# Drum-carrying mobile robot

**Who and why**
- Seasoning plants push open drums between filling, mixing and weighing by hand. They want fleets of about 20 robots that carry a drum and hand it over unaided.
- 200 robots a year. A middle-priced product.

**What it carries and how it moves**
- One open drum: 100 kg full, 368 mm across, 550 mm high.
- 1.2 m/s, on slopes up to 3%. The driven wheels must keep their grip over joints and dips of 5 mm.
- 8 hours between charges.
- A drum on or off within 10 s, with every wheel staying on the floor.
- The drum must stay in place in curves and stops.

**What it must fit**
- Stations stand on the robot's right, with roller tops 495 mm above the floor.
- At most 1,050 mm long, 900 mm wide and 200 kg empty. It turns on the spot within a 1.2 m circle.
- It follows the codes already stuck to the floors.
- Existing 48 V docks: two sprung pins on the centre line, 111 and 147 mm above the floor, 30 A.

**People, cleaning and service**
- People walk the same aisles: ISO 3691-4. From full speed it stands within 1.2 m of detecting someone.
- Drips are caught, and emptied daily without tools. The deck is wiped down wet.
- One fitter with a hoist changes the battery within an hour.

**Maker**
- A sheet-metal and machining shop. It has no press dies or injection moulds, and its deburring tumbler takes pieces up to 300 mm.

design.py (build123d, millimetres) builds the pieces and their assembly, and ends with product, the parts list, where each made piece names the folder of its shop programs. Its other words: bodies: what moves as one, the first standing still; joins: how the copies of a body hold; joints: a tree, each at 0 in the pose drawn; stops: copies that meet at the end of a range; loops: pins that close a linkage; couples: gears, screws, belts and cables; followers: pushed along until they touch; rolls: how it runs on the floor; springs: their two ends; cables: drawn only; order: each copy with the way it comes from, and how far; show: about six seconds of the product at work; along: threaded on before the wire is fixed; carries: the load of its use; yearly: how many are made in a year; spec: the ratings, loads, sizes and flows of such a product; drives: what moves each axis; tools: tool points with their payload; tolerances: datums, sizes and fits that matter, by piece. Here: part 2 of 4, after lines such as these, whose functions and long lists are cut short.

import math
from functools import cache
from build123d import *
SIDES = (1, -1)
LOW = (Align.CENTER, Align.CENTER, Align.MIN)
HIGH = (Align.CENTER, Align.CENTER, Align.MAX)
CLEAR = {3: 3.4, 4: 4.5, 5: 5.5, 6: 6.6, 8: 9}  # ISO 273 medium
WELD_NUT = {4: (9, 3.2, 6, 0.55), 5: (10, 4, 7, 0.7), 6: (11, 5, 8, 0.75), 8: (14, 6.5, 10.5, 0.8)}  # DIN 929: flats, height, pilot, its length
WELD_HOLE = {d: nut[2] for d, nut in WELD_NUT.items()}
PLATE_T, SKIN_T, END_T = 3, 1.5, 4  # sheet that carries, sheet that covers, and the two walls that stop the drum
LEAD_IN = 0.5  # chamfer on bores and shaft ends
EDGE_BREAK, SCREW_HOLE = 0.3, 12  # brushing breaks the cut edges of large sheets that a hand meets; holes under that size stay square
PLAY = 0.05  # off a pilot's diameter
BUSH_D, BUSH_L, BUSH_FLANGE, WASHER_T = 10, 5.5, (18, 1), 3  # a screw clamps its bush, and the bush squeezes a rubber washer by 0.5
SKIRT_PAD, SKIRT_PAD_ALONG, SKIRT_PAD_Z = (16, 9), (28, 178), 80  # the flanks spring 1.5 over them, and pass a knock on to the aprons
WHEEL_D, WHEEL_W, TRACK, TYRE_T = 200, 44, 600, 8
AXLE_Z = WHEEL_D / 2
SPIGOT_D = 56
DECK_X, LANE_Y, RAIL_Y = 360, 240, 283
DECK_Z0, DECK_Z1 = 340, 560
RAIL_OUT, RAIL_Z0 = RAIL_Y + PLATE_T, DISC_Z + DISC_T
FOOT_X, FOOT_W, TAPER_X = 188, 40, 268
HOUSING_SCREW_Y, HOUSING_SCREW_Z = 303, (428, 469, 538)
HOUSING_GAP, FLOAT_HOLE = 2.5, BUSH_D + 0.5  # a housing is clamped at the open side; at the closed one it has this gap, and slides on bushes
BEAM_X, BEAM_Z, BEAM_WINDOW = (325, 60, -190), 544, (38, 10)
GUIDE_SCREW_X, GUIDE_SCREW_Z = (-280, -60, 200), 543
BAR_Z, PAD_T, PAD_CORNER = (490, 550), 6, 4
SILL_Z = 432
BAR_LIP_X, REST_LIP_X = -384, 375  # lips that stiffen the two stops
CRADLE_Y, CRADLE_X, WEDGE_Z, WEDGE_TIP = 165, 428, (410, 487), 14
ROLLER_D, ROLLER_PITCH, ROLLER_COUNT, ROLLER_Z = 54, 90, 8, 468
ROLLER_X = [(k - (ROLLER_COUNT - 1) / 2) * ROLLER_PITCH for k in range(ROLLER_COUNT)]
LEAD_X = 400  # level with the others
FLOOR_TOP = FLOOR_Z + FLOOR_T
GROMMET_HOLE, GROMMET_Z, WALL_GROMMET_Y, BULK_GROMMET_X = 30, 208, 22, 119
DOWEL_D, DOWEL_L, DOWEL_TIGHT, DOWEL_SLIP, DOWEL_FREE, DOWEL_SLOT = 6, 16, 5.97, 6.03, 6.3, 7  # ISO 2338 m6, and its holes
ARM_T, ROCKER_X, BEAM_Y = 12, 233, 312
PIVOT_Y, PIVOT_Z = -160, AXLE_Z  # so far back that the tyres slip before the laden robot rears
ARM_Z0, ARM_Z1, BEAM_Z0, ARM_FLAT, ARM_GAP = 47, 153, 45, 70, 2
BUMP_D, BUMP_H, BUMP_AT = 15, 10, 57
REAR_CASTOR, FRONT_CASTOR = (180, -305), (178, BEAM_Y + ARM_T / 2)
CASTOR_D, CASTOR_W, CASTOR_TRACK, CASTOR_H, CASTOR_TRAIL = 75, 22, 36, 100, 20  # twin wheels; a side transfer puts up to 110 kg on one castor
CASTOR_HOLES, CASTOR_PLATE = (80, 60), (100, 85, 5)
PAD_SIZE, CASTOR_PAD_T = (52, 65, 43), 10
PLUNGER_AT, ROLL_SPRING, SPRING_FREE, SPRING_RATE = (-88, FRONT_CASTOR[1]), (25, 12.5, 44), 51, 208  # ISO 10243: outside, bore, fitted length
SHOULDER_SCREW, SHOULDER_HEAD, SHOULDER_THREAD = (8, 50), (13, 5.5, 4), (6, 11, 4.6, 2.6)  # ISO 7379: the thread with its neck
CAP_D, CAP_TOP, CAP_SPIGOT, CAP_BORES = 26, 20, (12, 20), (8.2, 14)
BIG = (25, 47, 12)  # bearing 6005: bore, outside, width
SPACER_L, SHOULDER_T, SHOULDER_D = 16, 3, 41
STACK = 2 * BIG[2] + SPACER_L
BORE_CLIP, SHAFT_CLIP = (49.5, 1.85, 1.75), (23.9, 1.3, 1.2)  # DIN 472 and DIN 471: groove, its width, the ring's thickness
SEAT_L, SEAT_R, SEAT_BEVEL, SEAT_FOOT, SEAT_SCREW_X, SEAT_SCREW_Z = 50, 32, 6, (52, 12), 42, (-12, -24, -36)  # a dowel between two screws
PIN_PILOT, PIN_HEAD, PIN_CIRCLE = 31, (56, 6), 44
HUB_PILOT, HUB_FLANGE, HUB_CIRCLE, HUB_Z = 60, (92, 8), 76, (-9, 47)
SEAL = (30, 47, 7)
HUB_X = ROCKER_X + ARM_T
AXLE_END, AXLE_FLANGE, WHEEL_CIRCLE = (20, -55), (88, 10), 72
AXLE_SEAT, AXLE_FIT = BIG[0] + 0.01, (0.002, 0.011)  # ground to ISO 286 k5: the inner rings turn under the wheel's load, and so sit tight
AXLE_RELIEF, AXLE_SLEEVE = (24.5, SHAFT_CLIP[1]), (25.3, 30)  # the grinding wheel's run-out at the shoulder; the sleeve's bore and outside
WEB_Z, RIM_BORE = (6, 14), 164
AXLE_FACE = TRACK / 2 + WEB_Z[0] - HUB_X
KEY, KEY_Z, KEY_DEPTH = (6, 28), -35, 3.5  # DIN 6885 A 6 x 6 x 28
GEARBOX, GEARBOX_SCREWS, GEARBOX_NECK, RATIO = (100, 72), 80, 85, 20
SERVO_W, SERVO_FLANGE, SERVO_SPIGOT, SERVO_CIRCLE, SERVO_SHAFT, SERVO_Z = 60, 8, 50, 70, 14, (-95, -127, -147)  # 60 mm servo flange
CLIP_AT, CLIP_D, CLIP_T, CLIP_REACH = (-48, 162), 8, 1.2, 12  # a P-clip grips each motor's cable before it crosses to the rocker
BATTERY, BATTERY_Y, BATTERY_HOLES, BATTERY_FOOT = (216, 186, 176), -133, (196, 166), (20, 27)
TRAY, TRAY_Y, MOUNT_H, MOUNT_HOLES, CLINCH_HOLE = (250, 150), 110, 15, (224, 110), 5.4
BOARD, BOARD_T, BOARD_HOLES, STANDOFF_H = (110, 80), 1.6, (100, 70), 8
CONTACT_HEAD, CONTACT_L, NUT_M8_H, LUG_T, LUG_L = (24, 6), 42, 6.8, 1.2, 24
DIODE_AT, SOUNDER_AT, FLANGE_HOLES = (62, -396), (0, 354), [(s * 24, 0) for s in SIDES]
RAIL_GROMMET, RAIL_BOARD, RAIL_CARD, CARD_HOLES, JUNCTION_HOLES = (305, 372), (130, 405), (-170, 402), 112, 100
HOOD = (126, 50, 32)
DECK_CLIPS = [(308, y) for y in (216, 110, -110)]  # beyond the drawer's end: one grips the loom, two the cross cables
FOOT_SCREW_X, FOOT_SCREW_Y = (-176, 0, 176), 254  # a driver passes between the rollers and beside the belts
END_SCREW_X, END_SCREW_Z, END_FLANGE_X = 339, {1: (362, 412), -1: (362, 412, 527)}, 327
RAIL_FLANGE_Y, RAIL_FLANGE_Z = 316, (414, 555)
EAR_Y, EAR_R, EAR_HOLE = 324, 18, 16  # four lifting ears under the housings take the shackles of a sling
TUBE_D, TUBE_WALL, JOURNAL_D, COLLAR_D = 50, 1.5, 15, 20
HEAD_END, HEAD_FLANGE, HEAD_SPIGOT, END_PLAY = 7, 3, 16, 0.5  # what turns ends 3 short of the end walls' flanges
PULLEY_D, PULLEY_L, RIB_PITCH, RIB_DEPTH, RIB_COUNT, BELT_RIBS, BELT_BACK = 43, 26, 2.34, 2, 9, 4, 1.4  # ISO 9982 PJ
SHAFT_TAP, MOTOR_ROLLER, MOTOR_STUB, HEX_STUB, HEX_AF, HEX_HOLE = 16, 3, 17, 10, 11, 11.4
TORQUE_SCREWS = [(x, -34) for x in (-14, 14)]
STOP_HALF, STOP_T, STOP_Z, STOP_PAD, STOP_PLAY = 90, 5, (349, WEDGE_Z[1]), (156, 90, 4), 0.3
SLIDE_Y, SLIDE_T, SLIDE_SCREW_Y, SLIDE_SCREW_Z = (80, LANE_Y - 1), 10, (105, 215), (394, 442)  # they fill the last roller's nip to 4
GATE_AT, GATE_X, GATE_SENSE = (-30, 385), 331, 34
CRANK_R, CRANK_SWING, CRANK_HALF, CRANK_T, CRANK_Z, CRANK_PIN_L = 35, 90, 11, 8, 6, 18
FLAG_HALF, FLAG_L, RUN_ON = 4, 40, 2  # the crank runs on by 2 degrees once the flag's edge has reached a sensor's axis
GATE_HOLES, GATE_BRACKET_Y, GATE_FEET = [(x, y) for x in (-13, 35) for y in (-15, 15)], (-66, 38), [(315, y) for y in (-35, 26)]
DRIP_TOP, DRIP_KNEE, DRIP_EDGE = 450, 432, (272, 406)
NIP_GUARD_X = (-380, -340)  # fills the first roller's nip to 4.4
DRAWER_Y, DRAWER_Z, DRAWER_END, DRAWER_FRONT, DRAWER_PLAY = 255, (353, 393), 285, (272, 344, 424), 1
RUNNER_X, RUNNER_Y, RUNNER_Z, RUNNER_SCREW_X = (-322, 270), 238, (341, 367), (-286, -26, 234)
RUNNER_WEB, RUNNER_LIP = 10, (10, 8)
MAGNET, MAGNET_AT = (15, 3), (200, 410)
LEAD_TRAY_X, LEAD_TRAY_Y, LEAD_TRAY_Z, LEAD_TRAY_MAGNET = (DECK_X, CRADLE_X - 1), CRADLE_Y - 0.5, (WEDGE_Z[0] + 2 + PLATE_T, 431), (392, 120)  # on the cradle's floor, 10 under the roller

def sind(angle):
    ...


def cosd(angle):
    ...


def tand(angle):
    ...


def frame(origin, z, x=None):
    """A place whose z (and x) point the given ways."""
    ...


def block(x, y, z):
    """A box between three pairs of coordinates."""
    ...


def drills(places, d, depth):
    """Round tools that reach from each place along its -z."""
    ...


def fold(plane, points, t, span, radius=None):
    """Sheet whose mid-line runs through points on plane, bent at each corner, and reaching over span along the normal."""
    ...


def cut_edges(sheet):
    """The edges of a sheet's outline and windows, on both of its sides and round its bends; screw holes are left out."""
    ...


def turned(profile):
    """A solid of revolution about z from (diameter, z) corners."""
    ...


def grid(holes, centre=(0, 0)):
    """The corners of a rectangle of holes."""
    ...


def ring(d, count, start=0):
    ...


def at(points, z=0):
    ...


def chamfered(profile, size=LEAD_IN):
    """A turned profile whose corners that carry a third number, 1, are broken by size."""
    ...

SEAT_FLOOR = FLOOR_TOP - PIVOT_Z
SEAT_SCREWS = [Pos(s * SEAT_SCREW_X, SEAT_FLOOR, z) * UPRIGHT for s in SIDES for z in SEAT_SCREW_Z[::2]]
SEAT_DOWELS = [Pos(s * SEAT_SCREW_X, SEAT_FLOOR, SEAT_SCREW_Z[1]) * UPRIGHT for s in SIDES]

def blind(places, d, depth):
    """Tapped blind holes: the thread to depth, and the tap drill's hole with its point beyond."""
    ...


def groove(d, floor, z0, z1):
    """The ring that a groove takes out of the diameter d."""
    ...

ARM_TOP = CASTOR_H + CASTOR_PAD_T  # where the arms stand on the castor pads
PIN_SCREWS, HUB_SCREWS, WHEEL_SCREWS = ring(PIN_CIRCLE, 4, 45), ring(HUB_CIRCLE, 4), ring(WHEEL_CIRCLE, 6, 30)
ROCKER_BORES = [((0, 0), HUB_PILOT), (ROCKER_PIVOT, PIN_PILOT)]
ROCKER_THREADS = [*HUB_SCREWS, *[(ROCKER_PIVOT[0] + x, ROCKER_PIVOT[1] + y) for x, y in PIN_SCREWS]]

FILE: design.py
def arm(outline, radius, bores, threads, clear=()):
    with BuildPart() as plate:
        with BuildSketch() as flat:
            Polygon(*outline, align=None)
            fillet(flat.vertices(), radius)
        extrude(amount=ARM_T, dir=(0, 0, 1))
        for centre, d in bores:
            with Locations(Pos(*centre, ARM_T), Pos(*centre) * Rot(180, 0, 0)):
                CounterSinkHole(d / 2, d / 2 + LEAD_IN, counter_sink_angle=90)
        add(drills(at(threads, ARM_T), 6, ARM_T) + drills(at(clear, ARM_T), CLEAR[8], ARM_T), mode=Mode.SUBTRACT)
    return plate.part


@cache
def make_rocker():
    """About the wheel's axis: x runs forward and y up."""
    nose, tail = GEARBOX[0] / 2 + 4, REAR_CASTOR[1] - 16
    outline = [(nose, ARM_Z0), (nose, ARM_Z1), (-nose, ARM_Z1), (PIVOT_Y + 40, 136), (PIVOT_Y - 40, 136), (tail + 76, 148), (tail, 132), (tail, ARM_TOP), (tail + 70, ARM_TOP), (PIVOT_Y - ARM_FLAT - 4, ARM_Z0)]
    return arm([(y, z - AXLE_Z) for y, z in outline], 10, ROCKER_BORES, ROCKER_THREADS, grid((GEARBOX_SCREWS, GEARBOX_SCREWS)))


@cache
def make_castor_beam():
    """About its pivot."""
    end = FRONT_CASTOR[0] + 28
    right = [(ARM_FLAT, BEAM_Z0), (ARM_FLAT, ARM_TOP), (end, ARM_TOP), (end, 132), (ARM_FLAT, 144)]
    return arm([(x, z - PIVOT_Z) for x, z in [*right, *[(-x, z) for x, z in right[::-1]]]], 5, [((0, 0), PIN_PILOT)], PIN_SCREWS)


@cache
def make_castor_pad():
    short, long, half = PAD_SIZE
    with BuildPart() as pad:
        with BuildSketch():
            with Locations(((long - short) / 2, 0)):
                RectangleRounded(long + short, 2 * half, 6)
            with Locations(*grid(CASTOR_HOLES)):
                Circle(8 / 2, mode=Mode.SUBTRACT)
        extrude(amount=CASTOR_PAD_T)
    return pad.part


CAP_H, CAP_WEB = ARM_TOP - FLOOR_TOP - ROLL_SPRING[2], SHOULDER_SCREW[1] - ROLL_SPRING[2]
CAP_OUTSIDE = chamfered([(CAP_BORES[0], -CAP_SPIGOT[1]), (CAP_SPIGOT[0], -CAP_SPIGOT[1], 1), (CAP_SPIGOT[0], 0), (CAP_D, 0, 1), (CAP_D, CAP_H - (CAP_D - CAP_TOP) / 2), (CAP_TOP, CAP_H)])


@cache
def make_spring_cap():
    """Stands on its spring at z = 0 and slides on the shoulder screw, whose head holds it level with the beam's underside."""
    with BuildPart() as cap:
        add(turned([*CAP_OUTSIDE, (CAP_BORES[0], CAP_H)]))
        with Locations((0, 0, CAP_H)):
            Hole(CAP_BORES[1] / 2, CAP_H - CAP_WEB)
    return cap.part


SEAT_CLIP_Z = -SHOULDER_T - STACK


@cache
def make_pivot_seat():
    """About the pivot: z points at the arm and y up."""
    with BuildPart() as seat:
        add(block((-SEAT_R, SEAT_R), (SEAT_FLOOR, SEAT_R), (-SEAT_L, 0)))
        chamfer(seat.edges().filter_by(Axis.Z).group_by(Axis.Y)[-1], SEAT_BEVEL)
        add(block((-SEAT_FOOT[0], SEAT_FOOT[0]), (SEAT_FLOOR, SEAT_FLOOR + SEAT_FOOT[1]), (-SEAT_L, 0)))
        add(turned([(0, 0), (SHOULDER_D, 0), (SHOULDER_D, -SHOULDER_T), (BIG[1], -SHOULDER_T), (BIG[1], LEAD_IN - SEAT_L), (BIG[1] + 2 * LEAD_IN, -SEAT_L), (0, -SEAT_L)]), mode=Mode.SUBTRACT)
        add(groove(BIG[1], BORE_CLIP[0], SEAT_CLIP_Z - BORE_CLIP[1], SEAT_CLIP_Z), mode=Mode.SUBTRACT)
        top = Pos(0, SEAT_FOOT[1], 0)
        add(drills([top * k for k in SEAT_SCREWS], CLEAR[8], SEAT_FOOT[1]) + drills([top * k for k in SEAT_DOWELS], DOWEL_SLIP, SEAT_FOOT[1]), mode=Mode.SUBTRACT)
        with BuildSketch(Plane(SEAT_DOWELS[0])):  # one dowel places the seat, the other only clocks it
            SlotOverall(DOWEL_SLOT, DOWEL_SLIP)
        extrude(amount=SEAT_FOOT[1], mode=Mode.SUBTRACT)
    return seat.part


PIN_FACE, PIN_END = ARM_GAP + ARM_T, SEAT_CLIP_Z - 4
PIN_PROFILE = chamfered([(0, PIN_END), (BIG[0], PIN_END, 1), (BIG[0], -SHOULDER_T), (PIN_PILOT - PLAY, -SHOULDER_T, 1), (PIN_PILOT - PLAY, PIN_FACE), (PIN_HEAD[0], PIN_FACE, 1), (PIN_HEAD[0], PIN_FACE + PIN_HEAD[1], 1), (0, PIN_FACE + PIN_HEAD[1])])


@cache
def make_pivot_pin():
    with BuildPart() as pin:
        add(turned(PIN_PROFILE))
        add(groove(BIG[0], SHAFT_CLIP[0], SEAT_CLIP_Z - SHAFT_CLIP[1], SEAT_CLIP_Z), mode=Mode.SUBTRACT)
        add(drills(at(PIN_SCREWS, PIN_FACE + PIN_HEAD[1]), CLEAR[6], PIN_HEAD[1]), mode=Mode.SUBTRACT)
    return pin.part


SPACER_PROFILE = chamfered([(SHOULDER_D, 0), (BIG[1] - 0.1, 0, 1), (BIG[1] - 0.1, SPACER_L, 1), (SHOULDER_D, SPACER_L)], 0.3)


@cache
def make_bearing_spacer():
    with BuildPart() as spacer:
        add(turned(SPACER_PROFILE))
    return spacer.part


HUB_SEAT_Z = HUB_Z[0] + SHOULDER_T
HUB_CLIP_Z = HUB_SEAT_Z + STACK
HUB_OUTSIDE = chamfered([(SHOULDER_D, HUB_Z[0]), (HUB_PILOT - PLAY, HUB_Z[0], 1), (HUB_PILOT - PLAY, 0), (HUB_FLANGE[0], 0, 1), (*HUB_FLANGE, 1), (HUB_PILOT, HUB_FLANGE[1]), (HUB_PILOT, HUB_Z[1], 1), (BIG[1] + 2 * LEAD_IN, HUB_Z[1])])
HUB_BORE = [(BIG[1] + 2 * LEAD_IN, HUB_Z[1]), (BIG[1], HUB_Z[1] - 1), (BIG[1], HUB_SEAT_Z), (SHOULDER_D, HUB_SEAT_Z), (SHOULDER_D, HUB_Z[0])]


@cache
def make_bearing_housing():
    """About the wheel's axis, with z = 0 on the rocker's outer face."""
    with BuildPart() as housing:
        add(turned(HUB_OUTSIDE + HUB_BORE[1:-1]))
        add(groove(BIG[1], BORE_CLIP[0], HUB_CLIP_Z, HUB_CLIP_Z + BORE_CLIP[1]), mode=Mode.SUBTRACT)
        add(drills(at(HUB_SCREWS, HUB_FLANGE[1]), CLEAR[6], HUB_FLANGE[1]), mode=Mode.SUBTRACT)
    return housing.part


AXLE_BACK, AXLE_TIP, AXLE_STEP = AXLE_FACE - AXLE_FLANGE[1], TRACK / 2 + WHEEL_W / 2 - HUB_X, HUB_SEAT_Z - 4
AXLE_PROFILE = chamfered([
    (0, AXLE_END[1]), (AXLE_END[0] - 0.03, AXLE_END[1], 1), (AXLE_END[0] - 0.03, AXLE_STEP), (AXLE_SEAT, AXLE_STEP, 1), (AXLE_SEAT, HUB_CLIP_Z), (SEAL[0], HUB_CLIP_Z, 1), (SEAL[0], AXLE_BACK),
    (AXLE_FLANGE[0], AXLE_BACK, 1), (AXLE_FLANGE[0], AXLE_FACE, 1), (SPIGOT_D - PLAY, AXLE_FACE), (SPIGOT_D - PLAY, AXLE_TIP, 1), (0, AXLE_TIP)], 0.8)


@cache
def make_axle():
    with BuildPart() as axle:
        add(turned(AXLE_PROFILE))
        add(groove(BIG[0], SHAFT_CLIP[0], HUB_SEAT_Z - SHAFT_CLIP[1], HUB_SEAT_Z), mode=Mode.SUBTRACT)
        add(groove(BIG[0], AXLE_RELIEF[0], HUB_CLIP_Z - AXLE_RELIEF[1], HUB_CLIP_Z), mode=Mode.SUBTRACT)
        with BuildSketch(Plane((0, AXLE_END[0] / 2 - KEY_DEPTH, KEY_Z), x_dir=(0, 0, 1), z_dir=(0, 1, 0))):
            SlotOverall(KEY[1], KEY[0])
        extrude(amount=KEY[0], mode=Mode.SUBTRACT)
        add(drills(at(WHEEL_SCREWS, AXLE_FACE), 6, AXLE_FLANGE[1]), mode=Mode.SUBTRACT)
    return axle.part


SLEEVE_PROFILE = chamfered([(AXLE_SLEEVE[0], 0), (AXLE_SLEEVE[1], 0, 1), (AXLE_SLEEVE[1], SPACER_L, 1), (AXLE_SLEEVE[0], SPACER_L)], 0.3)


@cache
def make_axle_sleeve():
    """Between the inner rings of a wheel's bearings, so that one anvil backs both while the axle is pressed in.."""
    with BuildPart() as sleeve:
        add(turned(SLEEVE_PROFILE))
    return sleeve.part


RIM_D = WHEEL_D - 2 * TYRE_T
RIM_PROFILE = chamfered([
    (SPIGOT_D, WEB_Z[0], 1), (RIM_BORE, WEB_Z[0]), (RIM_BORE, -WHEEL_W / 2, 1), (RIM_D, -WHEEL_W / 2), (RIM_D, WHEEL_W / 2), (RIM_BORE, WHEEL_W / 2, 1), (RIM_BORE, WEB_Z[1]), (SPIGOT_D, WEB_Z[1])], 1)


@cache
def make_wheel_rim():
    with BuildPart() as rim:
        add(turned(RIM_PROFILE))
        add(drills(at(WHEEL_SCREWS, WEB_Z[1]), CLEAR[6], WEB_Z[1] - WEB_Z[0]), mode=Mode.SUBTRACT)
    return rim.part


@cache
def make_tyre():
    with BuildPart() as tyre:
        Cylinder(WHEEL_D / 2, WHEEL_W)
        fillet(tyre.edges().filter_by(GeomType.CIRCLE), 4)
        Cylinder(RIM_D / 2, WHEEL_W, mode=Mode.SUBTRACT)
    return tyre.part


# ---------------------------------------------------------------- frame of the deck


def on_rail(s, x, z):
    """A place on a rail's outer face, with its y up."""
    return frame((x, s * RAIL_OUT, z), (0, s, 0), (-s, 0, 0))


END_SCREWS = [(side * END_SCREW_X, z) for side in SIDES for z in END_SCREW_Z[side]]
RUNNER_SCREWS = [(x, sum(RUNNER_Z) / 2) for x in RUNNER_SCREW_X]
CARD_SCREWS = [(RAIL_CARD[0] + s * CARD_HOLES / 2, RAIL_CARD[1]) for s in SIDES]
JUNCTION_SCREWS = [(RAIL_BOARD[0] + s * JUNCTION_HOLES / 2, RAIL_BOARD[1]) for s in SIDES]
MOTOR_X = ROLLER_X[MOTOR_ROLLER]
TORQUE_AT = [(MOTOR_X + x, ROLLER_Z + z) for x, z in TORQUE_SCREWS]


def rail_threads(s):
    """The tapped holes of the front (1) or rear (-1) rail, by size."""
    sizes = {12: [(x, BEAM_Z) for x in BEAM_X], 3: grid(BOARD_HOLES, RAIL_BOARD) * (s > 0)}
    return {d: [on_rail(s, x, z) for x, z in points] for d, points in sizes.items()}


def flange_x(side):
    """The outer face of a rail's end flange."""
    return side * (DECK_X - SKIN_T - HOUSING_GAP * (side < 0))


def rail_nuts(s):
    """Its holes that have a weld nut behind them, by size."""
    on = lambda points: [on_rail(s, x, z) for x, z in points]
    ends = [frame((flange_x(k), s * HOUSING_SCREW_Y, z), (k, 0, 0)) for k in SIDES for z in HOUSING_SCREW_Z]
    return {4: on(CARD_SCREWS), 5: on(TORQUE_AT) + ends} if s > 0 else {4: on(JUNCTION_SCREWS), 5: ends}


def rail(s, brushed):
    t, y, ear = PLATE_T, s * (RAIL_Y + PLATE_T / 2), (s * EAR_Y, RAIL_FLANGE_Z[1] - EAR_R)
    foot, knee = RAIL_Z0 + t / 2, RAIL_Z0 + 2 * t
    half = lambda k: [(k * FOOT_X, knee + t), (k * TAPER_X, DECK_Z0), *[(flange_x(k) - 2 * k * t, z) for z in (DECK_Z0, DECK_Z1 - SKIN_T)]]
    with BuildPart() as plate:
        with BuildSketch(Plane.XZ.offset(-y)):
            Polygon(*half(1), *half(-1)[::-1], align=None)
            with Locations(RAIL_GROMMET):
                Circle(GROMMET_HOLE / 2, mode=Mode.SUBTRACT)
            for points, d in ((END_SCREWS, CLEAR[6]), (RUNNER_SCREWS, CLEAR[5]), ([(x, GUIDE_SCREW_Z) for x in GUIDE_SCREW_X], CLEAR[4])):
                with Locations(*points):
                    Circle(d / 2, mode=Mode.SUBTRACT)
            for x in ROLLER_X:
                with Locations((x, ROLLER_Z)):
                    if s > 0 and x == MOTOR_X:
                        Circle(12.4 / 2, mode=Mode.SUBTRACT)
                    else:
                        RegularPolygon(HEX_HOLE / 2, 6, major_radius=False, mode=Mode.SUBTRACT)
        extrude(amount=t / 2, both=True)
        add(fold(Plane.YZ, [(y, knee + 2 * t), (y, foot), (s * (RAIL_Y - FOOT_W), foot)], t, (-FOOT_X, FOOT_X)))
        for k in SIDES:
            x = flange_x(k) - k * t / 2
            add(fold(Plane.XY, [(x - 2.5 * k * t, y), (x, y), (x, s * RAIL_FLANGE_Y)], t, RAIL_FLANGE_Z))
            with BuildSketch(Plane.YZ.offset(x)):
                with Locations(ear):
                    Circle(EAR_R)
                    with Locations((-s * EAR_R / 2, 0)):
                        Rectangle(EAR_R, 2 * EAR_R)
            extrude(amount=t / 2, both=True)
            add(drills([frame((flange_x(k), *ear), (k, 0, 0))], EAR_HOLE, t), mode=Mode.SUBTRACT)
        add(drills([Pos(x, s * FOOT_SCREW_Y, RAIL_Z0 + t) for x in FOOT_SCREW_X], CLEAR[8], t), mode=Mode.SUBTRACT)
        add([tool for d, places in rail_threads(s).items() for tool in drills(places, d, t)], mode=Mode.SUBTRACT)
        add([tool for d, places in rail_nuts(s).items() for tool in drills(places, WELD_HOLE[d], t)], mode=Mode.SUBTRACT)
        if brushed:  # the foot, which stands open under the housing
            chamfer([e for e in cut_edges(plate.part) if e.center().Z < DECK_Z0 + PLAY], EDGE_BREAK)
    return plate.part


@cache
def make_front_rail(brushed=True):
    return rail(1, brushed)


@cache
def make_rear_rail(brushed=True):
    return rail(-1, brushed)


@cache
def make_drip_hood():
    """Welded to the front rail over the IO board, about the board's middle."""
    half, top, deep = HOOD[0] / 2, HOOD[1], HOOD[2]
    with BuildPart() as hood:
        add(fold(Plane.XY, [(-half, 0), (-half, top), (half, top), (half, 0)], SKIN_T, (0, deep)))
    return hood.part


def end_nuts(side):
    return [frame((side * END_SCREW_X, s * RAIL_Y, z), (0, s, 0)) for s in SIDES for z in END_SCREW_Z[side]]


def end_wall(side, span):
    """A channel across the lane's end, with a flange on each rail."""
    x, y, tip = side * (DECK_X - END_T / 2), RAIL_Y - END_T / 2, side * END_FLANGE_X
    with BuildPart() as wall:
        add(fold(Plane.XY, [(tip, y), (x, y), (x, -y), (tip, -y)], END_T, span))
        add(drills(end_nuts(side), WELD_HOLE[6], END_T), mode=Mode.SUBTRACT)
    return wall.part


WALL_FACE = DECK_X - END_T
SLIDE_SCREWS = {z: [frame((WALL_FACE, s * y, z), (-1, 0, 0)) for s in SIDES for y in SLIDE_SCREW_Y] for z in SLIDE_SCREW_Z}
OPEN_WALL_THREADS = {4: at(DECK_CLIPS, DECK_Z0 + END_T), 5: [place for row in SLIDE_SCREWS.values() for place in row]}


@cache
def make_open_wall(brushed=True):
    """The stop plate slides on its inner face, and leans on it just under the lane."""
    t, x, z, top = END_T, DECK_X - END_T / 2, DECK_Z0 + END_T / 2, WEDGE_Z[1]
    with BuildPart() as wall:
        add(end_wall(1, (DECK_Z0 + 2 * t + 1, top)))
        add(fold(Plane.XZ, [(x, DECK_Z0 + 4 * t), (x, z), (GATE_FEET[0][0] - 14, z)], t, (3 * t - RAIL_Y, RAIL_Y - 3 * t)))
        with BuildSketch(Plane.YZ.offset(DECK_X)):
            with Locations((0, top)):
                RectangleRounded(2 * CRADLE_Y, 5 * t, 1.5)
        extrude(amount=-t, mode=Mode.SUBTRACT)
        add(fold(Plane.XZ, [(x, top - 4 * t), (x, top - t / 2), (REST_LIP_X, top - t / 2)], t, (t - CRADLE_Y, CRADLE_Y - t)))
        add(drills(at(GATE_FEET, DECK_Z0 + t), CLEAR[5], t) + [tool for d, places in OPEN_WALL_THREADS.items() for tool in drills(places, d, t)], mode=Mode.SUBTRACT)
        if brushed:
            chamfer(cut_edges(wall.part), EDGE_BREAK)
    return wall.part


@cache
def make_closed_wall(brushed=True):
    """Its top bar is the back stop; the drawer passes through it lower down."""
    t, x, z = END_T, END_T / 2 - DECK_X, BAR_Z[0] + END_T / 2
    with BuildPart() as wall:
        add(end_wall(-1, (DECK_Z0, DECK_Z1 - 2 * SKIN_T)))
        with BuildSketch(Plane.YZ.offset(-DECK_X)):
            for half, z0, z1, r in ((LANE_Y, BAR_Z[1], DECK_Z1 + 10, 3), (LANE_Y, SILL_Z, z + 2 * t, 1.5), (DRAWER_Y + 2, DRAWER_Z[0] - 1, DRAWER_Z[1] + 3, 1.5)):
                with Locations((0, (z0 + z1) / 2)):
                    RectangleRounded(2 * half, z1 - z0, r)
            with Locations(*[(s * MAGNET_AT[0], MAGNET_AT[1]) for s in SIDES]):
                Circle(MAGNET[0] / 2 + 0.2)
        extrude(amount=t, mode=Mode.SUBTRACT)
        add(fold(Plane.XZ, [(x, z + 4 * t), (x, z), (BAR_LIP_X, z)], t, (t - LANE_Y, LANE_Y - t)))
        fillet(wall.edges().filter_by(Axis.Z).group_by(Axis.X)[0], 10)
        if brushed:
            chamfer(cut_edges(wall.part), EDGE_BREAK)
    return wall.part


@cache
def make_nip_guard(brushed=True):
    """Welded under the back stop."""
    with BuildPart() as guard:
        with BuildSketch():
            RectangleRounded(NIP_GUARD_X[1] - NIP_GUARD_X[0], 2 * (LANE_Y - END_T), PAD_CORNER)
        extrude(amount=PLATE_T)
        if brushed:
            chamfer(cut_edges(guard.part), EDGE_BREAK)
    return guard.part


@cache
def make_back_pad():
    with BuildPart() as pad:
        with BuildSketch():
            RectangleRounded(2 * LANE_Y - 4, BAR_Z[1] - BAR_Z[0] - 2, PAD_CORNER)
        extrude(amount=PAD_T)
    return pad.part


LEAD_SCREWS = [frame((LEAD_X, s * (CRADLE_Y + PLATE_T), ROLLER_Z), (0, s, 0)) for s in SIDES]
LEAD_MAGNETS = at([(LEAD_TRAY_MAGNET[0], s * LEAD_TRAY_MAGNET[1]) for s in SIDES], LEAD_TRAY_Z[0])


@cache
def make_cradle(brushed=True):
    y, z, top = CRADLE_Y + PLATE_T / 2, WEDGE_Z[0] + 2 + PLATE_T / 2, WEDGE_Z[1] - 2
    with BuildPart() as cradle:
        add(fold(Plane.YZ, [(y, top), (y, z), (-y, z), (-y, top)], PLATE_T, (DECK_X, CRADLE_X - 4)))
        add(drills(LEAD_SCREWS, CLEAR[8], PLATE_T) + drills(LEAD_MAGNETS, MAGNET[0] + 0.4, PLATE_T), mode=Mode.SUBTRACT)
        if brushed:
            chamfer(cut_edges(cradle.part), EDGE_BREAK)
    return cradle.part


@cache
def make_torque_plate():
    """Holds the motor roller's hexagon against turning."""
    with BuildPart() as plate:
        with BuildSketch():
            with Locations((0, -14)):
                RectangleRounded(46, 60, 5)
            RegularPolygon(HEX_AF / 2 + 0.1, 6, major_radius=False, mode=Mode.SUBTRACT)
            with Locations(*TORQUE_SCREWS):
                Circle(CLEAR[5] / 2, mode=Mode.SUBTRACT)
        extrude(amount=PLATE_T)
    return plate.part


# ---------------------------------------------------------------- load stop and cleaning drawer

GATE = frame((GATE_X, *GATE_AT), (1, 0, 0), (0, 1, 0))  # on the gear motor's face: x runs forward and y up
SENSE_ANGLE = CRANK_SWING / 2 + math.degrees(math.asin(FLAG_HALF / GATE_SENSE)) - RUN_ON
GATE_SENSORS = [(-GATE_SENSE * cosd(SENSE_ANGLE), s * GATE_SENSE * sind(SENSE_ANGLE)) for s in SIDES]
GATE_SHAFT, GATE_FLAT, HUB_PLAY = 8, 3, 0.15
CRANK_TURN = Rot(0, 0, 90 - CRANK_SWING / 2)
CRANK = GATE * Pos(0, 0, CRANK_Z) * CRANK_TURN
CRANK_SCREW, CRANK_PIN = frame((CRANK_HALF, 0, CRANK_T / 2), (1, 0, 0)), Pos(0, -CRANK_R, 0)
STOP_RISE, STOP_MID, STOP_H = 2 * CRANK_R * sind(CRANK_SWING / 2), sum(STOP_Z) / 2, STOP_Z[1] - STOP_Z[0]
REBATE = (STOP_HALF + 2 * STOP_PLAY, STOP_T + 2 * STOP_PLAY)
SLIDE_HOLES = [(y, z - STOP_MID) for y in SLIDE_SCREW_Y for z in SLIDE_SCREW_Z]


@cache
def make_stop_plate():
    """Rises between the last roller and the wall. Wall and slides take the drum's push."""
    near = CRANK_R * cosd(CRANK_SWING / 2)
    with BuildPart() as plate:
        with BuildSketch():
            RectangleRounded(2 * STOP_HALF, STOP_H, PAD_CORNER)
            with Locations((GATE_AT[0] + (near + CRANK_R) / 2, GATE_AT[1] - STOP_RISE / 2 - STOP_MID)):
                SlotCenterToCenter(CRANK_R - near + DOWEL_D, DOWEL_FREE, mode=Mode.SUBTRACT)
        extrude(amount=STOP_T)
    return plate.part


@cache
def make_stop_pad():
    with BuildPart() as pad:
        with BuildSketch():
            RectangleRounded(*STOP_PAD[:2], PAD_CORNER)
        extrude(amount=STOP_PAD[2])
    return pad.part


@cache
def make_stop_slide():
    """Lies with z = 0 on the wall, and x outward from the lane's middle."""
    with BuildPart() as slide:
        add(block(SLIDE_Y, (-STOP_H / 2, STOP_H / 2), (0, SLIDE_T)))
        add(block((0, REBATE[0]), (-STOP_H, STOP_H), (0, REBATE[1])), mode=Mode.SUBTRACT)
        with Locations(*at(SLIDE_HOLES, SLIDE_T)):
            Hole(CLEAR[5] / 2)
    return slide.part

@cache
def make_crank():
    """Its pin runs in the stop plate's slot, and its narrow tail is the end sensors' flag.."""
    with BuildPart() as crank:
        with BuildSketch() as flat:
            SlotCenterPoint((0, -CRANK_R / 2), (0, 0), 2 * CRANK_HALF)
            Rectangle(2 * FLAG_HALF, FLAG_L, align=(Align.CENTER, Align.MIN))
            fillet([v for v in flat.vertices() if v.Y > CRANK_HALF / 2], 1.5)
            with BuildSketch(mode=Mode.SUBTRACT):
                Circle(GATE_SHAFT / 2 + HUB_PLAY)
                split(bisect_by=Plane.YZ.offset(GATE_FLAT + HUB_PLAY), keep=Keep.BOTTOM)
        extrude(amount=CRANK_T)
        add(drills([CRANK_SCREW], 4, CRANK_HALF) + drills([Pos(0, 0, CRANK_T) * CRANK_PIN], DOWEL_TIGHT, CRANK_T), mode=Mode.SUBTRACT)
    return crank.part


@cache
def make_gate_bracket():
    t, x, z = PLATE_T, GATE_X + PLATE_T / 2, DECK_Z0 + END_T + PLATE_T / 2
    face = lambda points: [GATE * p for p in at(points, t)]
    with BuildPart() as bracket:
        add(fold(Plane.XZ, [(x, GATE_AT[1] + GATE_SENSE + 2), (x, z), (GATE_FEET[0][0] - 10, z)], t, [-y for y in GATE_BRACKET_Y]))
        for places, d in ((face([(0, 0)]), 14), (face(GATE_HOLES), CLEAR[4]), (face(GATE_SENSORS), 8), (at(GATE_FEET, z + t / 2), WELD_HOLE[5])):
            add(drills(places, d, t), mode=Mode.SUBTRACT)
    return bracket.part


@cache
def make_drip_sheet():
    """Roofs the gear motor, and leads what drips off the last roller into the drawer."""
    x, screws = WALL_FACE - SLIDE_T - SKIN_T / 2, SLIDE_SCREWS[SLIDE_SCREW_Z[1]]
    with BuildPart() as sheet:
        add(fold(Plane.XZ, [(x, DRIP_TOP), (x, DRIP_KNEE), DRIP_EDGE], SKIN_T, (-SLIDE_Y[1], SLIDE_Y[1])))
        add(drills([place * Pos(0, 0, SLIDE_T + SKIN_T) for place in screws], CLEAR[5], SKIN_T), mode=Mode.SUBTRACT)
    return sheet.part


def welded_pan(ends, half, heights):
    """Folded up on four sides: between two x, half to either side of the lane's middle, and between two z."""
    t, (z0, z1), y = SKIN_T, heights, half - SKIN_T / 2
    x0, x1, z = ends[0] + t / 2, ends[1] - t / 2, z0 + t / 2
    with BuildPart() as pan:
        add(fold(Plane.YZ, [(y, z1), (y, z), (-y, z), (-y, z1)], t, (x0 + 1.5 * t, x1 - 1.5 * t)))
        add(fold(Plane.XZ, [(x0, z1), (x0, z), (x1, z), (x1, z1)], t, (1.5 * t - y, y - 1.5 * t)))
        inset = t / 2 + 0.2  # the corner seams and their reliefs are TIG welded tight; the beads are left out
        add([block((x0 + inset, x1 - inset), (s * (y - t / 2), s * half), (z0 + 2.5 * t, z1)) for s in SIDES])
        add([block((x - t / 2, x + t / 2), (inset - y, y - inset), (z0 + 2.5 * t, z1)) for x in (x0, x1)])
    return pan.part


@cache
def make_drawer_pan():
    """Catches what drips between the rollers."""
    return welded_pan((-DECK_X, DRAWER_END), DRAWER_Y, DRAWER_Z)


@cache
def make_lead_tray(brushed=True):
    """Catches what drips off the lead-in roller, and slides out under it."""
    with BuildPart() as tray:
        add(welded_pan(LEAD_TRAY_X, LEAD_TRAY_Y, LEAD_TRAY_Z))
        if brushed:  # the rim, which a finger draws it out by
            chamfer(tray.edges().group_by(Axis.Z)[-1], EDGE_BREAK)
    return tray.part


@cache
def make_drawer_front(brushed=True):
    (half, z0, z1), x = DRAWER_FRONT, -DECK_X - SKIN_T / 2
    with BuildPart() as front:
        add(fold(Plane.XZ, [(x, z0), (x, z1), (x - 22, z1), (x - 22, z1 - 14)], SKIN_T, (-half, half)))
        if brushed:
            chamfer(cut_edges(front.part), EDGE_BREAK)
    return front.part


RUNNER_FACE, RUNNER_ROOF = DRAWER_Y + DRAWER_PLAY - RAIL_Y, DRAWER_Z[1] + DRAWER_PLAY
RUNNER_SECTION = [
    (0, RUNNER_Z[0]), (0, RUNNER_Z[1]), (RUNNER_FACE + RUNNER_WEB, RUNNER_Z[1]), (RUNNER_FACE + RUNNER_WEB, RUNNER_ROOF + RUNNER_LIP[1]),
    (RUNNER_FACE - RUNNER_LIP[0], RUNNER_ROOF + RUNNER_LIP[1]), (RUNNER_FACE - RUNNER_LIP[0], RUNNER_ROOF), (RUNNER_FACE, RUNNER_ROOF),
    (RUNNER_FACE, DRAWER_Z[0]), (RUNNER_Y - RAIL_Y, DRAWER_Z[0]), (RUNNER_Y - RAIL_Y, RUNNER_Z[0])]
RUNNER_L, RUNNER_MID, RUNNER_TAP = RUNNER_X[1] - RUNNER_X[0], sum(RUNNER_X) / 2, 15
RUNNER_THREADS = [frame((x - RUNNER_MID, 0, z), (0, 1, 0)) for x, z in RUNNER_SCREWS]


@cache
def make_runner():
    """A channel that the drawer slides in."""
    with BuildPart() as runner:
        with BuildSketch(Plane.YZ):
            Polygon(*RUNNER_SECTION, align=None)
        extrude(amount=RUNNER_L / 2, both=True)
        add(blind(RUNNER_THREADS, 5, RUNNER_TAP), mode=Mode.SUBTRACT)
    return runner.part


def board():
    with BuildPart() as pcb:
        with BuildSketch():
            Rectangle(*BOARD)
            with Locations(*grid(BOARD_HOLES)):
                Circle(3.2 / 2, mode=Mode.SUBTRACT)
        extrude(amount=BOARD_T)
    return pcb.part


@cache
def make_io_board():
    """CAN node with 24 V inputs and outputs: one in the base, one in the deck."""
    return board()


@cache
def make_fuse_board():
    """Splits the battery's 48 V among drives, converter and charger."""
    return board()


# ---------------------------------------------------------------- standard parts

BUTTON_HEADS = {3: (5.7, 1.65, 2), 4: (7.6, 2.2, 2.5), 5: (9.5, 2.75, 3), 6: (10.5, 3.3, 4), 8: (14, 4.4, 5)}  # ISO 7380: head, its height, key
CAP_HEADS = {5: (8.5, 5, 4), 6: (10, 6, 5), 8: (13, 8, 6)}  # ISO 4762


def screw(head, d, length, key):
    tip = min(0.12 * d, 0.6)
    with BuildPart() as part:
        add(turned([(0, -length), (d - 2 * tip, -length), (d, tip - length), (d, 0), *head, (0, head[-1][1])]))
        with BuildSketch(Plane.XY.offset(head[-1][1])):
            RegularPolygon(key / 2, 6, major_radius=False)
        extrude(amount=-0.55 * head[-1][1], mode=Mode.SUBTRACT)
    return part.part


@cache
def make_button_screw(d, length):
    dk, k, key = BUTTON_HEADS[d]
    return screw([(dk, 0), (dk, 0.15 * k), (0.9 * dk, 0.4 * k), (0.42 * dk, k)], d, length, key)


@cache
def make_cap_screw(d, length):
    dk, k, key = CAP_HEADS[d]
    return screw([(dk, 0), (dk, 0.9 * k), (dk - 0.2 * k, k)], d, length, key)


@cache
def make_shoulder_screw():
    """Its shoulder stands on z = 0."""
    (d, length), (dk, k, key), (m, reach, neck, neck_l) = SHOULDER_SCREW, SHOULDER_HEAD, SHOULDER_THREAD
    with BuildPart() as part:
        add(turned(chamfered([(0, -reach), (m, -reach, 1), (m, -neck_l), (neck, -neck_l), (neck, 0), (d, 0), (d, length), (dk, length), (dk, length + k, 1), (0, length + k)])))
        with BuildSketch(Plane.XY.offset(length + k)):
            RegularPolygon(key / 2, 6, major_radius=False)
        extrude(amount=-0.6 * k, mode=Mode.SUBTRACT)
    return part.part


def sleeve(outside, bore, length):
    return turned([(bore, 0), (outside, 0), (outside, length), (bore, length)])


@cache
def make_roll_spring():
    """At its fitted length."""
    return sleeve(*ROLL_SPRING)


@cache
def make_rubber_washer():
    """At its free height."""
    return sleeve(BUSH_FLANGE[0], BUSH_D, WASHER_T)


@cache
def make_skirt_pad():
    """Stuck on at z = 0, and drawn at its free height."""
    d, h = SKIRT_PAD
    with BuildPart() as pad:
        Cone(d / 2, d / 2 - 2, h, align=LOW)
        fillet(pad.edges().group_by(Axis.Z)[-1], 2)
    return pad.part


@cache
def make_set_screw():
    with BuildPart() as part:
        add(turned([(0, -8), (3.1, -8), (4, -7.5), (4, 0), (0, 0)]))
        with BuildSketch():
            RegularPolygon(1, 6, major_radius=False)
        extrude(amount=-2.5, mode=Mode.SUBTRACT)
    return part.part


@cache
def make_nut(d, flats, height, collar=None):
    """A hexagon nut on z = 0; a collar is (diameter, z0, z1)."""
    with BuildPart() as nut:
        with BuildSketch():
            RegularPolygon(flats / 2, 6, major_radius=False)
        extrude(amount=height)
        if collar:
            with Locations((0, 0, collar[1])):
                Cylinder(collar[0] / 2, collar[2] - collar[1], align=LOW)
        Cylinder(d / 2, 4 * height, mode=Mode.SUBTRACT)
    return nut.part


def make_weld_nut(d):
    flats, height, pilot, length = WELD_NUT[d]
    return make_nut(d, flats, height, (pilot, -length, 0))


@cache
def make_clinch_nut():
    return turned([(4, -0.9), (CLINCH_HOLE, -0.9), (CLINCH_HOLE, 0), (7.9, 0), (7.9, 2), (4, 2)])


@cache
def make_cable_lug():
    """Lies on z = 0, with its barrel toward +x."""
    with BuildPart() as lug:
        with BuildSketch():
            Circle(15 / 2)
            Rectangle(LUG_L - 8, 6, align=(Align.MIN, Align.CENTER))
            Circle(8.4 / 2, mode=Mode.SUBTRACT)
        extrude(amount=LUG_T)
        with Locations(frame((LUG_L, 0, 3), (1, 0, 0))):
            Cylinder(3.2, 10, align=HIGH)
    return lug.part


@cache
def make_dowel(length):
    return turned(chamfered([(0, 0), (DOWEL_D, 0, 1), (DOWEL_D, length, 1), (0, length)], 0.6))


@cache
def make_magnet():
    return turned(chamfered([(0, 0), (MAGNET[0], 0, 1), (*MAGNET, 1), (0, MAGNET[1])], 0.2))


@cache
def make_standoff():
    with BuildPart() as standoff:
        with BuildSketch():
            RegularPolygon(5.5 / 2, 6, major_radius=False)
        extrude(amount=STANDOFF_H)
        Cylinder(1.5, 6, align=HIGH)
        with Locations((0, 0, STANDOFF_H)):
            Cylinder(1.5, 6, align=HIGH, mode=Mode.SUBTRACT)
    return standoff.part


def race(size):
    return size[0] + 0.32 * (size[1] - size[0])


@cache
def make_inner_ring(size):
    return turned([(size[0], 0), (race(size), 0), (race(size), size[2]), (size[0], size[2])])


@cache
def make_outer_ring(size):
    return turned(chamfered([(race(size) + 0.6, 0), (size[1], 0, 1), (size[1], size[2], 1), (race(size) + 0.6, size[2])], 0.3))


def circlip(outer, inner, lug, t):
    """A ring between two (radius, offset) circles, open at -y between two lugs that lie on the radius lug."""
    with BuildPart() as clip:
        with BuildSketch():
            with Locations((0, outer[1])):
                Circle(outer[0])
            with Locations((0, inner[1])):
                Circle(inner[0], mode=Mode.SUBTRACT)
            with PolarLocations(lug, 2, -105, 30, endpoint=True):
                Circle(2.1)
                Circle(1, mode=Mode.SUBTRACT)
            Rectangle(3, 2 * outer[0], align=(Align.CENTER, Align.MAX), mode=Mode.SUBTRACT)
        extrude(amount=t)
    return clip.part


@cache
def make_shaft_circlip():
    r = SHAFT_CLIP[0] / 2
    return circlip((r + 2.4, 0.6), (r, 0), r + 2.2, SHAFT_CLIP[2])


@cache
def make_bore_circlip():
    r = BORE_CLIP[0] / 2
    return circlip((r, 0), (r - 3.5, -0.9), r - 4, BORE_CLIP[2])


@cache
def make_key():
    with BuildPart() as key:
        with BuildSketch():
            SlotOverall(KEY[1], KEY[0])
        extrude(amount=KEY[0])
    return key.part


@cache
def make_shaft_seal():
    """The air side lies on z = 0. Its rubber rim and lip are drawn as fitted, without their oversize"""
    d, outside, w = SEAL
    return turned([(outside - 1.2, 0), (outside, 0.7), (outside, w - 0.7), (outside - 1.2, w), (outside - 4.5, w), (outside - 4.5, 2), (d + 4.2, 2), (d + 4.6, w - 0.4), (d + 3.2, w - 0.4), (d, 5), (d + 2.9, 1.6), (d, 0.7), (d, 0.3), (d + 3, 0)])


@cache
def make_grommet():
    """Push-in type: a flange on z = 0 and a tapered lip behind the panel."""
    d, t = GROMMET_HOLE, PLATE_T
    return turned(chamfered([(d - 6, 2, 1), (d + 6, 2, 1), (d + 6, 0), (d, 0), (d, -t), (d + 2, -t), (d - 2, -t - 2), (d - 6, -t - 2, 1)], 0.8))


@cache
def make_cable_clip():
    """About its screw; the cable runs along x, below it."""
    r, legs = CLIP_D / 2 + CLIP_T, 2 * CLIP_T
    with BuildPart() as clip:
        with BuildSketch(Plane.YZ):
            with Locations((-CLIP_REACH, 0)):
                Rectangle(CLIP_REACH + 5, legs, align=(Align.MIN, Align.MIN))
            with Locations((-CLIP_REACH, r)):
                Circle(r)
                Circle(CLIP_D / 2, mode=Mode.SUBTRACT)
        extrude(amount=5, both=True)
        fillet(clip.edges().filter_by(Axis.Z).group_by(Axis.Y)[-1], 4)
        Cylinder(CLEAR[4] / 2, legs, align=LOW, mode=Mode.SUBTRACT)
    return clip.part


@cache
def make_bump_stop():
    return turned([(0, -6), (4, -6), (4, 0), (BUMP_D, 0), (BUMP_D, BUMP_H), (0, BUMP_H)])


MOUNT_PLATE = [(0, -10), (3.1, -10), (4, -9.5), (4, 0), (14.4, 0), (14.4, 1.5), (0, 1.5)]


@cache
def make_mount_foot():
    return turned(MOUNT_PLATE)


@cache
def make_mount_rubber():
    return turned([(0, 1.5), (15, 1.5), (15, MOUNT_H - 1.5), (0, MOUNT_H - 1.5)])


@cache
def make_mount_top():
    return turned([(d, MOUNT_H - z) for d, z in MOUNT_PLATE])


CASTOR_AXLE = (-CASTOR_TRAIL, 0, CASTOR_D / 2 - CASTOR_H)


@cache
def make_castor_plate():
    t = CASTOR_PLATE[2]
    with BuildPart() as plate:
        with BuildSketch():
            RectangleRounded(*CASTOR_PLATE[:2], 8)
            with Locations(*grid(CASTOR_HOLES)):
                Circle(CLEAR[8] / 2, mode=Mode.SUBTRACT)
        extrude(amount=-t)
        add(turned([(0, -t), (68, -t), (68, -11), (20, -11), (20, -17), (30, -17), (30, -21), (0, -21)]))  # upper race and king pin
    return plate.part


@cache
def make_castor_fork():
    """One leg between the wheels, with the axle through it."""
    leg, reach = (CASTOR_TRACK - CASTOR_W) / 2 - 0.2, (CASTOR_TRACK + CASTOR_W) / 2
    with BuildPart() as fork:
        with BuildSketch(Plane.XZ):
            with Locations(CASTOR_AXLE[::2]):
                Circle(13)
            with Locations((0, -20)):
                Rectangle(48, 4)
            make_hull()
        extrude(amount=leg, both=True)
        add(turned([(0, -11.2), (68, -11.2), (68, -17), (56, -22), (0, -22)]))  # lower race
        add(turned([(0, -11), (20.2, -11), (20.2, -16.8), (30.4, -16.8), (30.4, -21.2), (0, -21.2)]), mode=Mode.SUBTRACT)
        with Locations(Pos(CASTOR_AXLE) * Rot(90, 0, 0)):
            Cylinder(6, 2 * reach)
            Cylinder(10, 2 * leg + 6)  # spacers
            with Locations((0, 0, reach - 1), (0, 0, 1 - reach)):  # the axle's end caps
                Cylinder(10, 3.6)
    return fork.part


@cache
def make_castor_wheel():
    """About its middle, with its bearings."""
    side = CASTOR_W / 2
    half = [(12.1, side - 3), (24, side - 3), (24, side), (CASTOR_D - 6, side), (CASTOR_D, side - 3)]
    return turned([*half, *[(d, -z) for d, z in half[::-1]]])


RIB_Z = [(k - (RIB_COUNT - 1) / 2) * RIB_PITCH - PULLEY_L / 2 for k in range(RIB_COUNT)]  # from the head's outer face
RIB_ROOT = 0.5  # flat of a groove's floor
RIB_MOUTH = RIB_ROOT + 2 * RIB_DEPTH * tand(20)


@cache
def make_belt():
    """Ribbed belt round two heads, from the origin to x = ROLLER_PITCH."""
    r, half = PULLEY_D / 2, BELT_RIBS * RIB_PITCH / 2
    ribs = [(k + 0.5) * RIB_PITCH - half for k in range(BELT_RIBS)]
    tip = RIB_MOUTH / 2 - (RIB_DEPTH - 0.4) * tand(20)
    section = [(r + BELT_BACK, -half), (r, -half), *[p for z in ribs for p in ((r, z - RIB_MOUTH / 2), (r - RIB_DEPTH + 0.4, z - tip), (r - RIB_DEPTH + 0.4, z + tip), (r, z + RIB_MOUTH / 2))], (r, half), (r + BELT_BACK, half)]
    with BuildPart() as belt:
        for x, s in ((0, 1), (ROLLER_PITCH, -1)):
            plane = Plane((x, 0, 0), x_dir=(0, s, 0), z_dir=(s, 0, 0))
            with BuildSketch(plane):
                Polygon(*section, align=None)
            extrude(amount=ROLLER_PITCH, dir=(s, 0, 0))
            with BuildSketch(plane):
                Polygon(*section, align=None)
            revolve(axis=Axis((x, 0, 0), (0, 0, 1)), revolution_arc=180)
    return belt.part


# ---------------------------------------------------------------- bought drives

GEARBOX_INPUT = frame((GEARBOX_NECK, 0, -GEARBOX[1] / 2), (1, 0, 0), (0, 0, -1))
SERVO_SCREWS = ring(SERVO_CIRCLE, 4, 45)


@cache
def make_gearbox_case():
    """The output's axis is z, with the mounting face at z = 0; the motor comes on at +x."""
    w, deep = GEARBOX
    with BuildPart() as case:
        with BuildSketch():
            RectangleRounded(w, w, 8)
        extrude(amount=-deep)
        Cylinder((HUB_PILOT - PLAY) / 2, 1.5, align=LOW)
        with BuildSketch(Plane(GEARBOX_INPUT)):
            RectangleRounded(SERVO_W + 2, SERVO_W + 2, 4)
        extrude(amount=w / 2 - GEARBOX_NECK)
        add(turned([(0, 2), (35.2, 2), (35.2, -18), (86, -18), (86, 10 - deep), (35.2, 10 - deep), (35.2, -deep), (0, -deep)]), mode=Mode.SUBTRACT)
        add(drills([GEARBOX_INPUT], 27, 50) + drills([GEARBOX_INPUT], SERVO_SPIGOT + PLAY, 3.5) + drills([GEARBOX_INPUT * Pos(0, 0, -19.9)], 42.2, 10.2), mode=Mode.SUBTRACT)
        add(drills(at(grid((GEARBOX_SCREWS, GEARBOX_SCREWS))), 8, 16) + drills([GEARBOX_INPUT * p for p in at(SERVO_SCREWS)], 5, 11), mode=Mode.SUBTRACT)
    return case.part


@cache
def make_gearbox_output():
    """Hollow shaft with its crown wheel; the teeth aren't drawn."""
    deep, bore = GEARBOX[1], AXLE_END[0]
    with BuildPart() as shaft:
        add(turned([(bore + 2, 1), (35, 1), (35, -52), (44, -52), (46, -50), (84, -50), (84, 10.2 - deep), (35, 10.2 - deep), (35, -deep), (bore, -deep), (bore, 0)]))
        add(block((-KEY[0] / 2, KEY[0] / 2), (0, bore / 2 + 2.8), (-deep, 1)), mode=Mode.SUBTRACT)
    return shaft.part


@cache
def make_gearbox_input():
    """Keyed sleeve with its bearing and pinion, in the motor's frame."""
    with BuildPart() as pinion:
        add(turned([(SERVO_SHAFT, 4), (26.8, 4), (26.8, 20), (42, 20), (42, 30), (26.8, 30), (26.8, 44), (20, 60), (0, 60), (0, 32), (SERVO_SHAFT, 32)]))
        add(block((-2.5, 2.5), (0, SERVO_SHAFT / 2 + 2.3), (0, 32)), mode=Mode.SUBTRACT)
    return pinion.part


def servo_barrel(z0, z1, bore):
    with BuildPart() as barrel:
        with BuildSketch(Plane.XY.offset(z0)) as section:
            Rectangle(SERVO_W, SERVO_W)
            chamfer(section.vertices(), 19)
            Circle(bore / 2, mode=Mode.SUBTRACT)
        extrude(amount=z1 - z0)
    return barrel.part


@cache
def make_servo_stator():
    """The flange's face lies on z = 0, the shaft points to +z and the sockets to +y."""
    with BuildPart() as stator:
        with BuildSketch():
            RectangleRounded(SERVO_W, SERVO_W, 4)
            with Locations(*SERVO_SCREWS):
                Circle(CLEAR[5] / 2, mode=Mode.SUBTRACT)
        extrude(amount=-SERVO_FLANGE)
        Cylinder(SERVO_SPIGOT / 2, 3, align=LOW)
        add(servo_barrel(SERVO_Z[0], -SERVO_FLANGE, 1))
        add(block((-10, 10), (SERVO_W / 2, SERVO_W / 2 + 14), (-88, -62)))  # socket for the phases
        add(turned([(0, 3), (15.2, 3), (15.2, -20), (33, -20), (33, -84), (15.2, -84), (15.2, SERVO_Z[0]), (0, SERVO_Z[0])]), mode=Mode.SUBTRACT)
    return stator.part


@cache
def make_servo_rotor():
    with BuildPart() as rotor:
        add(turned([(0, 30), (SERVO_SHAFT - 1, 30), (SERVO_SHAFT - 0.02, 29.5), (SERVO_SHAFT - 0.02, 3), (15, 3), (15, -20.2), (32, -20.2), (32, -83.8), (15, -83.8), (15, SERVO_Z[1]), (8, SERVO_Z[1]), (8, SERVO_Z[2] + 7), (0, SERVO_Z[2] + 7)]))
        add(block((-2.5, 2.5), (4, SERVO_SHAFT / 2 + 2), (7, 27)))  # its key, DIN 6885 5 x 5 x 20
    return rotor.part


@cache
def make_servo_brake():
    with BuildPart() as brake:
        add(servo_barrel(SERVO_Z[1], SERVO_Z[0], 15.2))
        add(block((-7, 7), (SERVO_W / 2, SERVO_W / 2 + 10), (-118, -104)))  # its own socket
    return brake.part


@cache
def make_servo_encoder():
    with BuildPart() as cap:
        add(servo_barrel(SERVO_Z[2], SERVO_Z[1], 1))
        add([block((s, s * 11), (SERVO_W / 2, SERVO_W / 2 + 10), (SERVO_Z[2] + 2, SERVO_Z[1] - 2)) for s in SIDES])  # a socket for the drive, and one for the safety controller
        add(drills([Pos(0, 0, SERVO_Z[1])], 30, 15), mode=Mode.SUBTRACT)
        add(block((-1, 1), (-1, 1), (SERVO_Z[2], SERVO_Z[2] + 5)))
    return cap.part


def rib_grooves():
    root = PULLEY_D - 2 * RIB_DEPTH
    return [turned([(PULLEY_D, z - RIB_MOUTH / 2), (root, z - RIB_ROOT / 2), (root, z + RIB_ROOT / 2), (PULLEY_D, z + RIB_MOUTH / 2), (PULLEY_D + 1, z)]) for z in RIB_Z]


@cache
def make_roller_tube(half, pulley):
    """A roller's covered tube with its heads, about its middle, between walls at z = half and -half; the belts run at -z."""
    end, bore, inside = half - HEAD_END, JOURNAL_D + 0.2, TUBE_D - 2 * TUBE_WALL
    low, high = pulley + HEAD_FLANGE - end, end - HEAD_FLANGE
    outside = [*[(PULLEY_D, -end), (PULLEY_D, pulley - end)] * (pulley > 0), (TUBE_D, pulley - end), (TUBE_D, low), (ROLLER_D, low), (ROLLER_D, high), (TUBE_D, high), (TUBE_D, end)]
    with BuildPart() as tube:
        add(turned([*outside, (bore, end), (bore, high - HEAD_SPIGOT), (inside, high - HEAD_SPIGOT), (inside, low + HEAD_SPIGOT), (bore, low + HEAD_SPIGOT), (bore, -end)]))
        if pulley:
            with Locations(frame((0, 0, -end), (0, 0, -1))):
                add(rib_grooves(), mode=Mode.SUBTRACT)
    return tube.part


def journal(half, reach):
    """One end of a roller's shaft: the bearing's inner ring, and its collar as far as reach."""
    end = half - HEAD_END + 0.2
    return [(COLLAR_D, reach), (COLLAR_D, end), (JOURNAL_D, end), (JOURNAL_D, end - PULLEY_L - HEAD_SPIGOT), (HEX_AF, end - PULLEY_L - HEAD_SPIGOT)]


def far_end(profile):
    return [(d, -z) for d, z in profile[::-1]]


def hexagon(z0, z1):
    """A length of the rollers' hexagon bar, with a lead-in at each end."""
    with BuildPart() as bar:
        with BuildSketch(Plane.XY.offset(z0)):
            RegularPolygon(HEX_AF / 2, 6, major_radius=False)
        extrude(amount=z1 - z0)
        add(turned(chamfered([(0, z0), (HEX_AF + 2, z0, 1), (HEX_AF + 2, z1, 1), (0, z1)], 2)), mode=Mode.INTERSECT)
    return bar.part


@cache
def make_roller_shaft():
    """Sprung: pressed in at one end, it lets the roller swing out for a new belt."""
    end = journal(RAIL_Y, RAIL_Y - END_PLAY)
    with BuildPart() as shaft:
        add(hexagon(-RAIL_Y - HEX_STUB, RAIL_Y + HEX_STUB))
        add(turned([(0, end[0][1]), *end, *far_end(end), (0, -end[0][1])]))
    return shaft.part


LEAD_THREADS = [frame((0, 0, s * CRADLE_Y), (0, 0, s)) for s in SIDES]


@cache
def make_lead_shaft():
    end = journal(CRADLE_Y, CRADLE_Y)
    with BuildPart() as shaft:
        add(turned([(0, CRADLE_Y), *end, *far_end(end), (0, -CRADLE_Y)]))
        add([block((k * 8.5, k * COLLAR_D), (-10, 10), (s * CRADLE_Y, s * (CRADLE_Y - 6))) for k in SIDES for s in SIDES], mode=Mode.SUBTRACT)  # flats for a 17 mm spanner
        add(blind(LEAD_THREADS, 8, SHAFT_TAP), mode=Mode.SUBTRACT)
    return shaft.part


@cache
def make_motor_roller_core():
    """Fixed shaft with the brushless motor, its brake and its planetary gear; the lead leaves at +z, and the stub at -z is sprung."""
    motor = [(HEX_AF, 230), (44, 230), (44, 60), (40, 60), (40, -20), (HEX_AF, -20)]
    with BuildPart() as core:
        with BuildSketch(Plane.XY.offset(RAIL_Y)):  # 11 mm hexagon, with M12 x 1 on its corners
            Circle(6)
            RegularPolygon(HEX_AF / 2, 6, major_radius=False, mode=Mode.INTERSECT)
        extrude(amount=MOTOR_STUB)
        add(turned([(0, RAIL_Y), *journal(RAIL_Y, RAIL_Y), *motor, *far_end(journal(RAIL_Y, RAIL_Y - END_PLAY)), (0, END_PLAY - RAIL_Y)]))
        add(hexagon(-RAIL_Y - HEX_STUB, 0))
    return core.part


@cache
def make_gate_gearbox():
    """Worm gear motor: the face lies on z = 0, and the motor points to +x."""
    with BuildPart() as box:
        with BuildSketch():
            with Locations((11, 0)):
                RectangleRounded(58, 40, 3)
        extrude(amount=-33)
        Cylinder(13 / 2, 1, align=LOW)
        add(frame((40, 0, -16.5), (1, 0, 0)) * turned([(0, 0), (31.5, 0), (31.5, 50.5), (28.5, 52), (12.6, 52), (12.6, 54.4), (0, 54.4)]))
        add(drills([Pos(0, 0, 1)], GATE_SHAFT + 0.1, 34) + drills(at(GATE_HOLES), 4, 6), mode=Mode.SUBTRACT)
    return box.part


@cache
def make_gate_shaft():
    with BuildPart() as shaft:
        add(turned(chamfered([(0, -33), (GATE_SHAFT, -33, 1), (GATE_SHAFT, 15, 1), (0, 15)], 0.4)))
        add(block((GATE_FLAT, GATE_SHAFT), (-5, 5), (3, 15)), mode=Mode.SUBTRACT)
    return shaft.part


# ---------------------------------------------------------------- bought electrics


def cased(size, foot, holes, sockets=(), fins=0):
    """A unit on a mounting plate at z = 0; sockets are (x, y, z) spans of its connectors."""
    with BuildPart() as unit:
        with BuildSketch():
            RectangleRounded(*foot, 3)
            with Locations(*holes):
                Circle(CLEAR[4] / 2, mode=Mode.SUBTRACT)
        extrude(amount=PLATE_T)
        with BuildSketch():
            RectangleRounded(*size[:2], 4)
        extrude(amount=size[2])
        if fins:
            with Locations((0, 0, size[2])):
                with GridLocations(0, (size[1] - 8) / fins, 1, fins):
                    Box(size[0], 4, 12, mode=Mode.SUBTRACT)
        add([block(*s) for s in sockets])
    return unit.part


@cache
def make_battery():
    """With a foot sunk into each corner, and its handle and its power and signal sockets on top."""
    top, (recess, foot) = BATTERY[2], BATTERY_FOOT
    with BuildPart() as pack:
        with BuildSketch():
            RectangleRounded(*BATTERY[:2], 4)
            with Locations(*grid(BATTERY_HOLES)):
                Circle(CLEAR[6] / 2, mode=Mode.SUBTRACT)
        extrude(amount=top)
        with BuildSketch(Plane.XY.offset(foot)):
            with Locations(*grid(BATTERY[:2])):
                RectangleRounded(2 * recess, 2 * recess, 6)
        extrude(amount=top, mode=Mode.SUBTRACT)
        add([block((-104, -66), (0, 44), (top, top + 28)), block((30, 54), (20, 44), (top, top + 16))])
        add(fold(Plane.XZ, [(-50, top), (-50, top + 26), (50, top + 26), (50, top)], 4, (-10, 10), 8))
    return pack.part


@cache
def make_blocking_diode():
    """Keeps the charging contacts dead away from the dock."""
    return cased((34, 26, 20), (60, 26), FLANGE_HOLES, [((s * 4, s * 14), (-5, 5), (20, 26)) for s in SIDES])


@cache
def make_sounder():
    """Is heard through the scanner's slot."""
    with BuildPart() as sounder:
        add(cased((30, 30, 8), (60, 34), FLANGE_HOLES))
        add(turned([(0, 0), (34, 0), (34, 24), (30, 26), (6, 26), (6, 22), (0, 22)]))
    return sounder.part
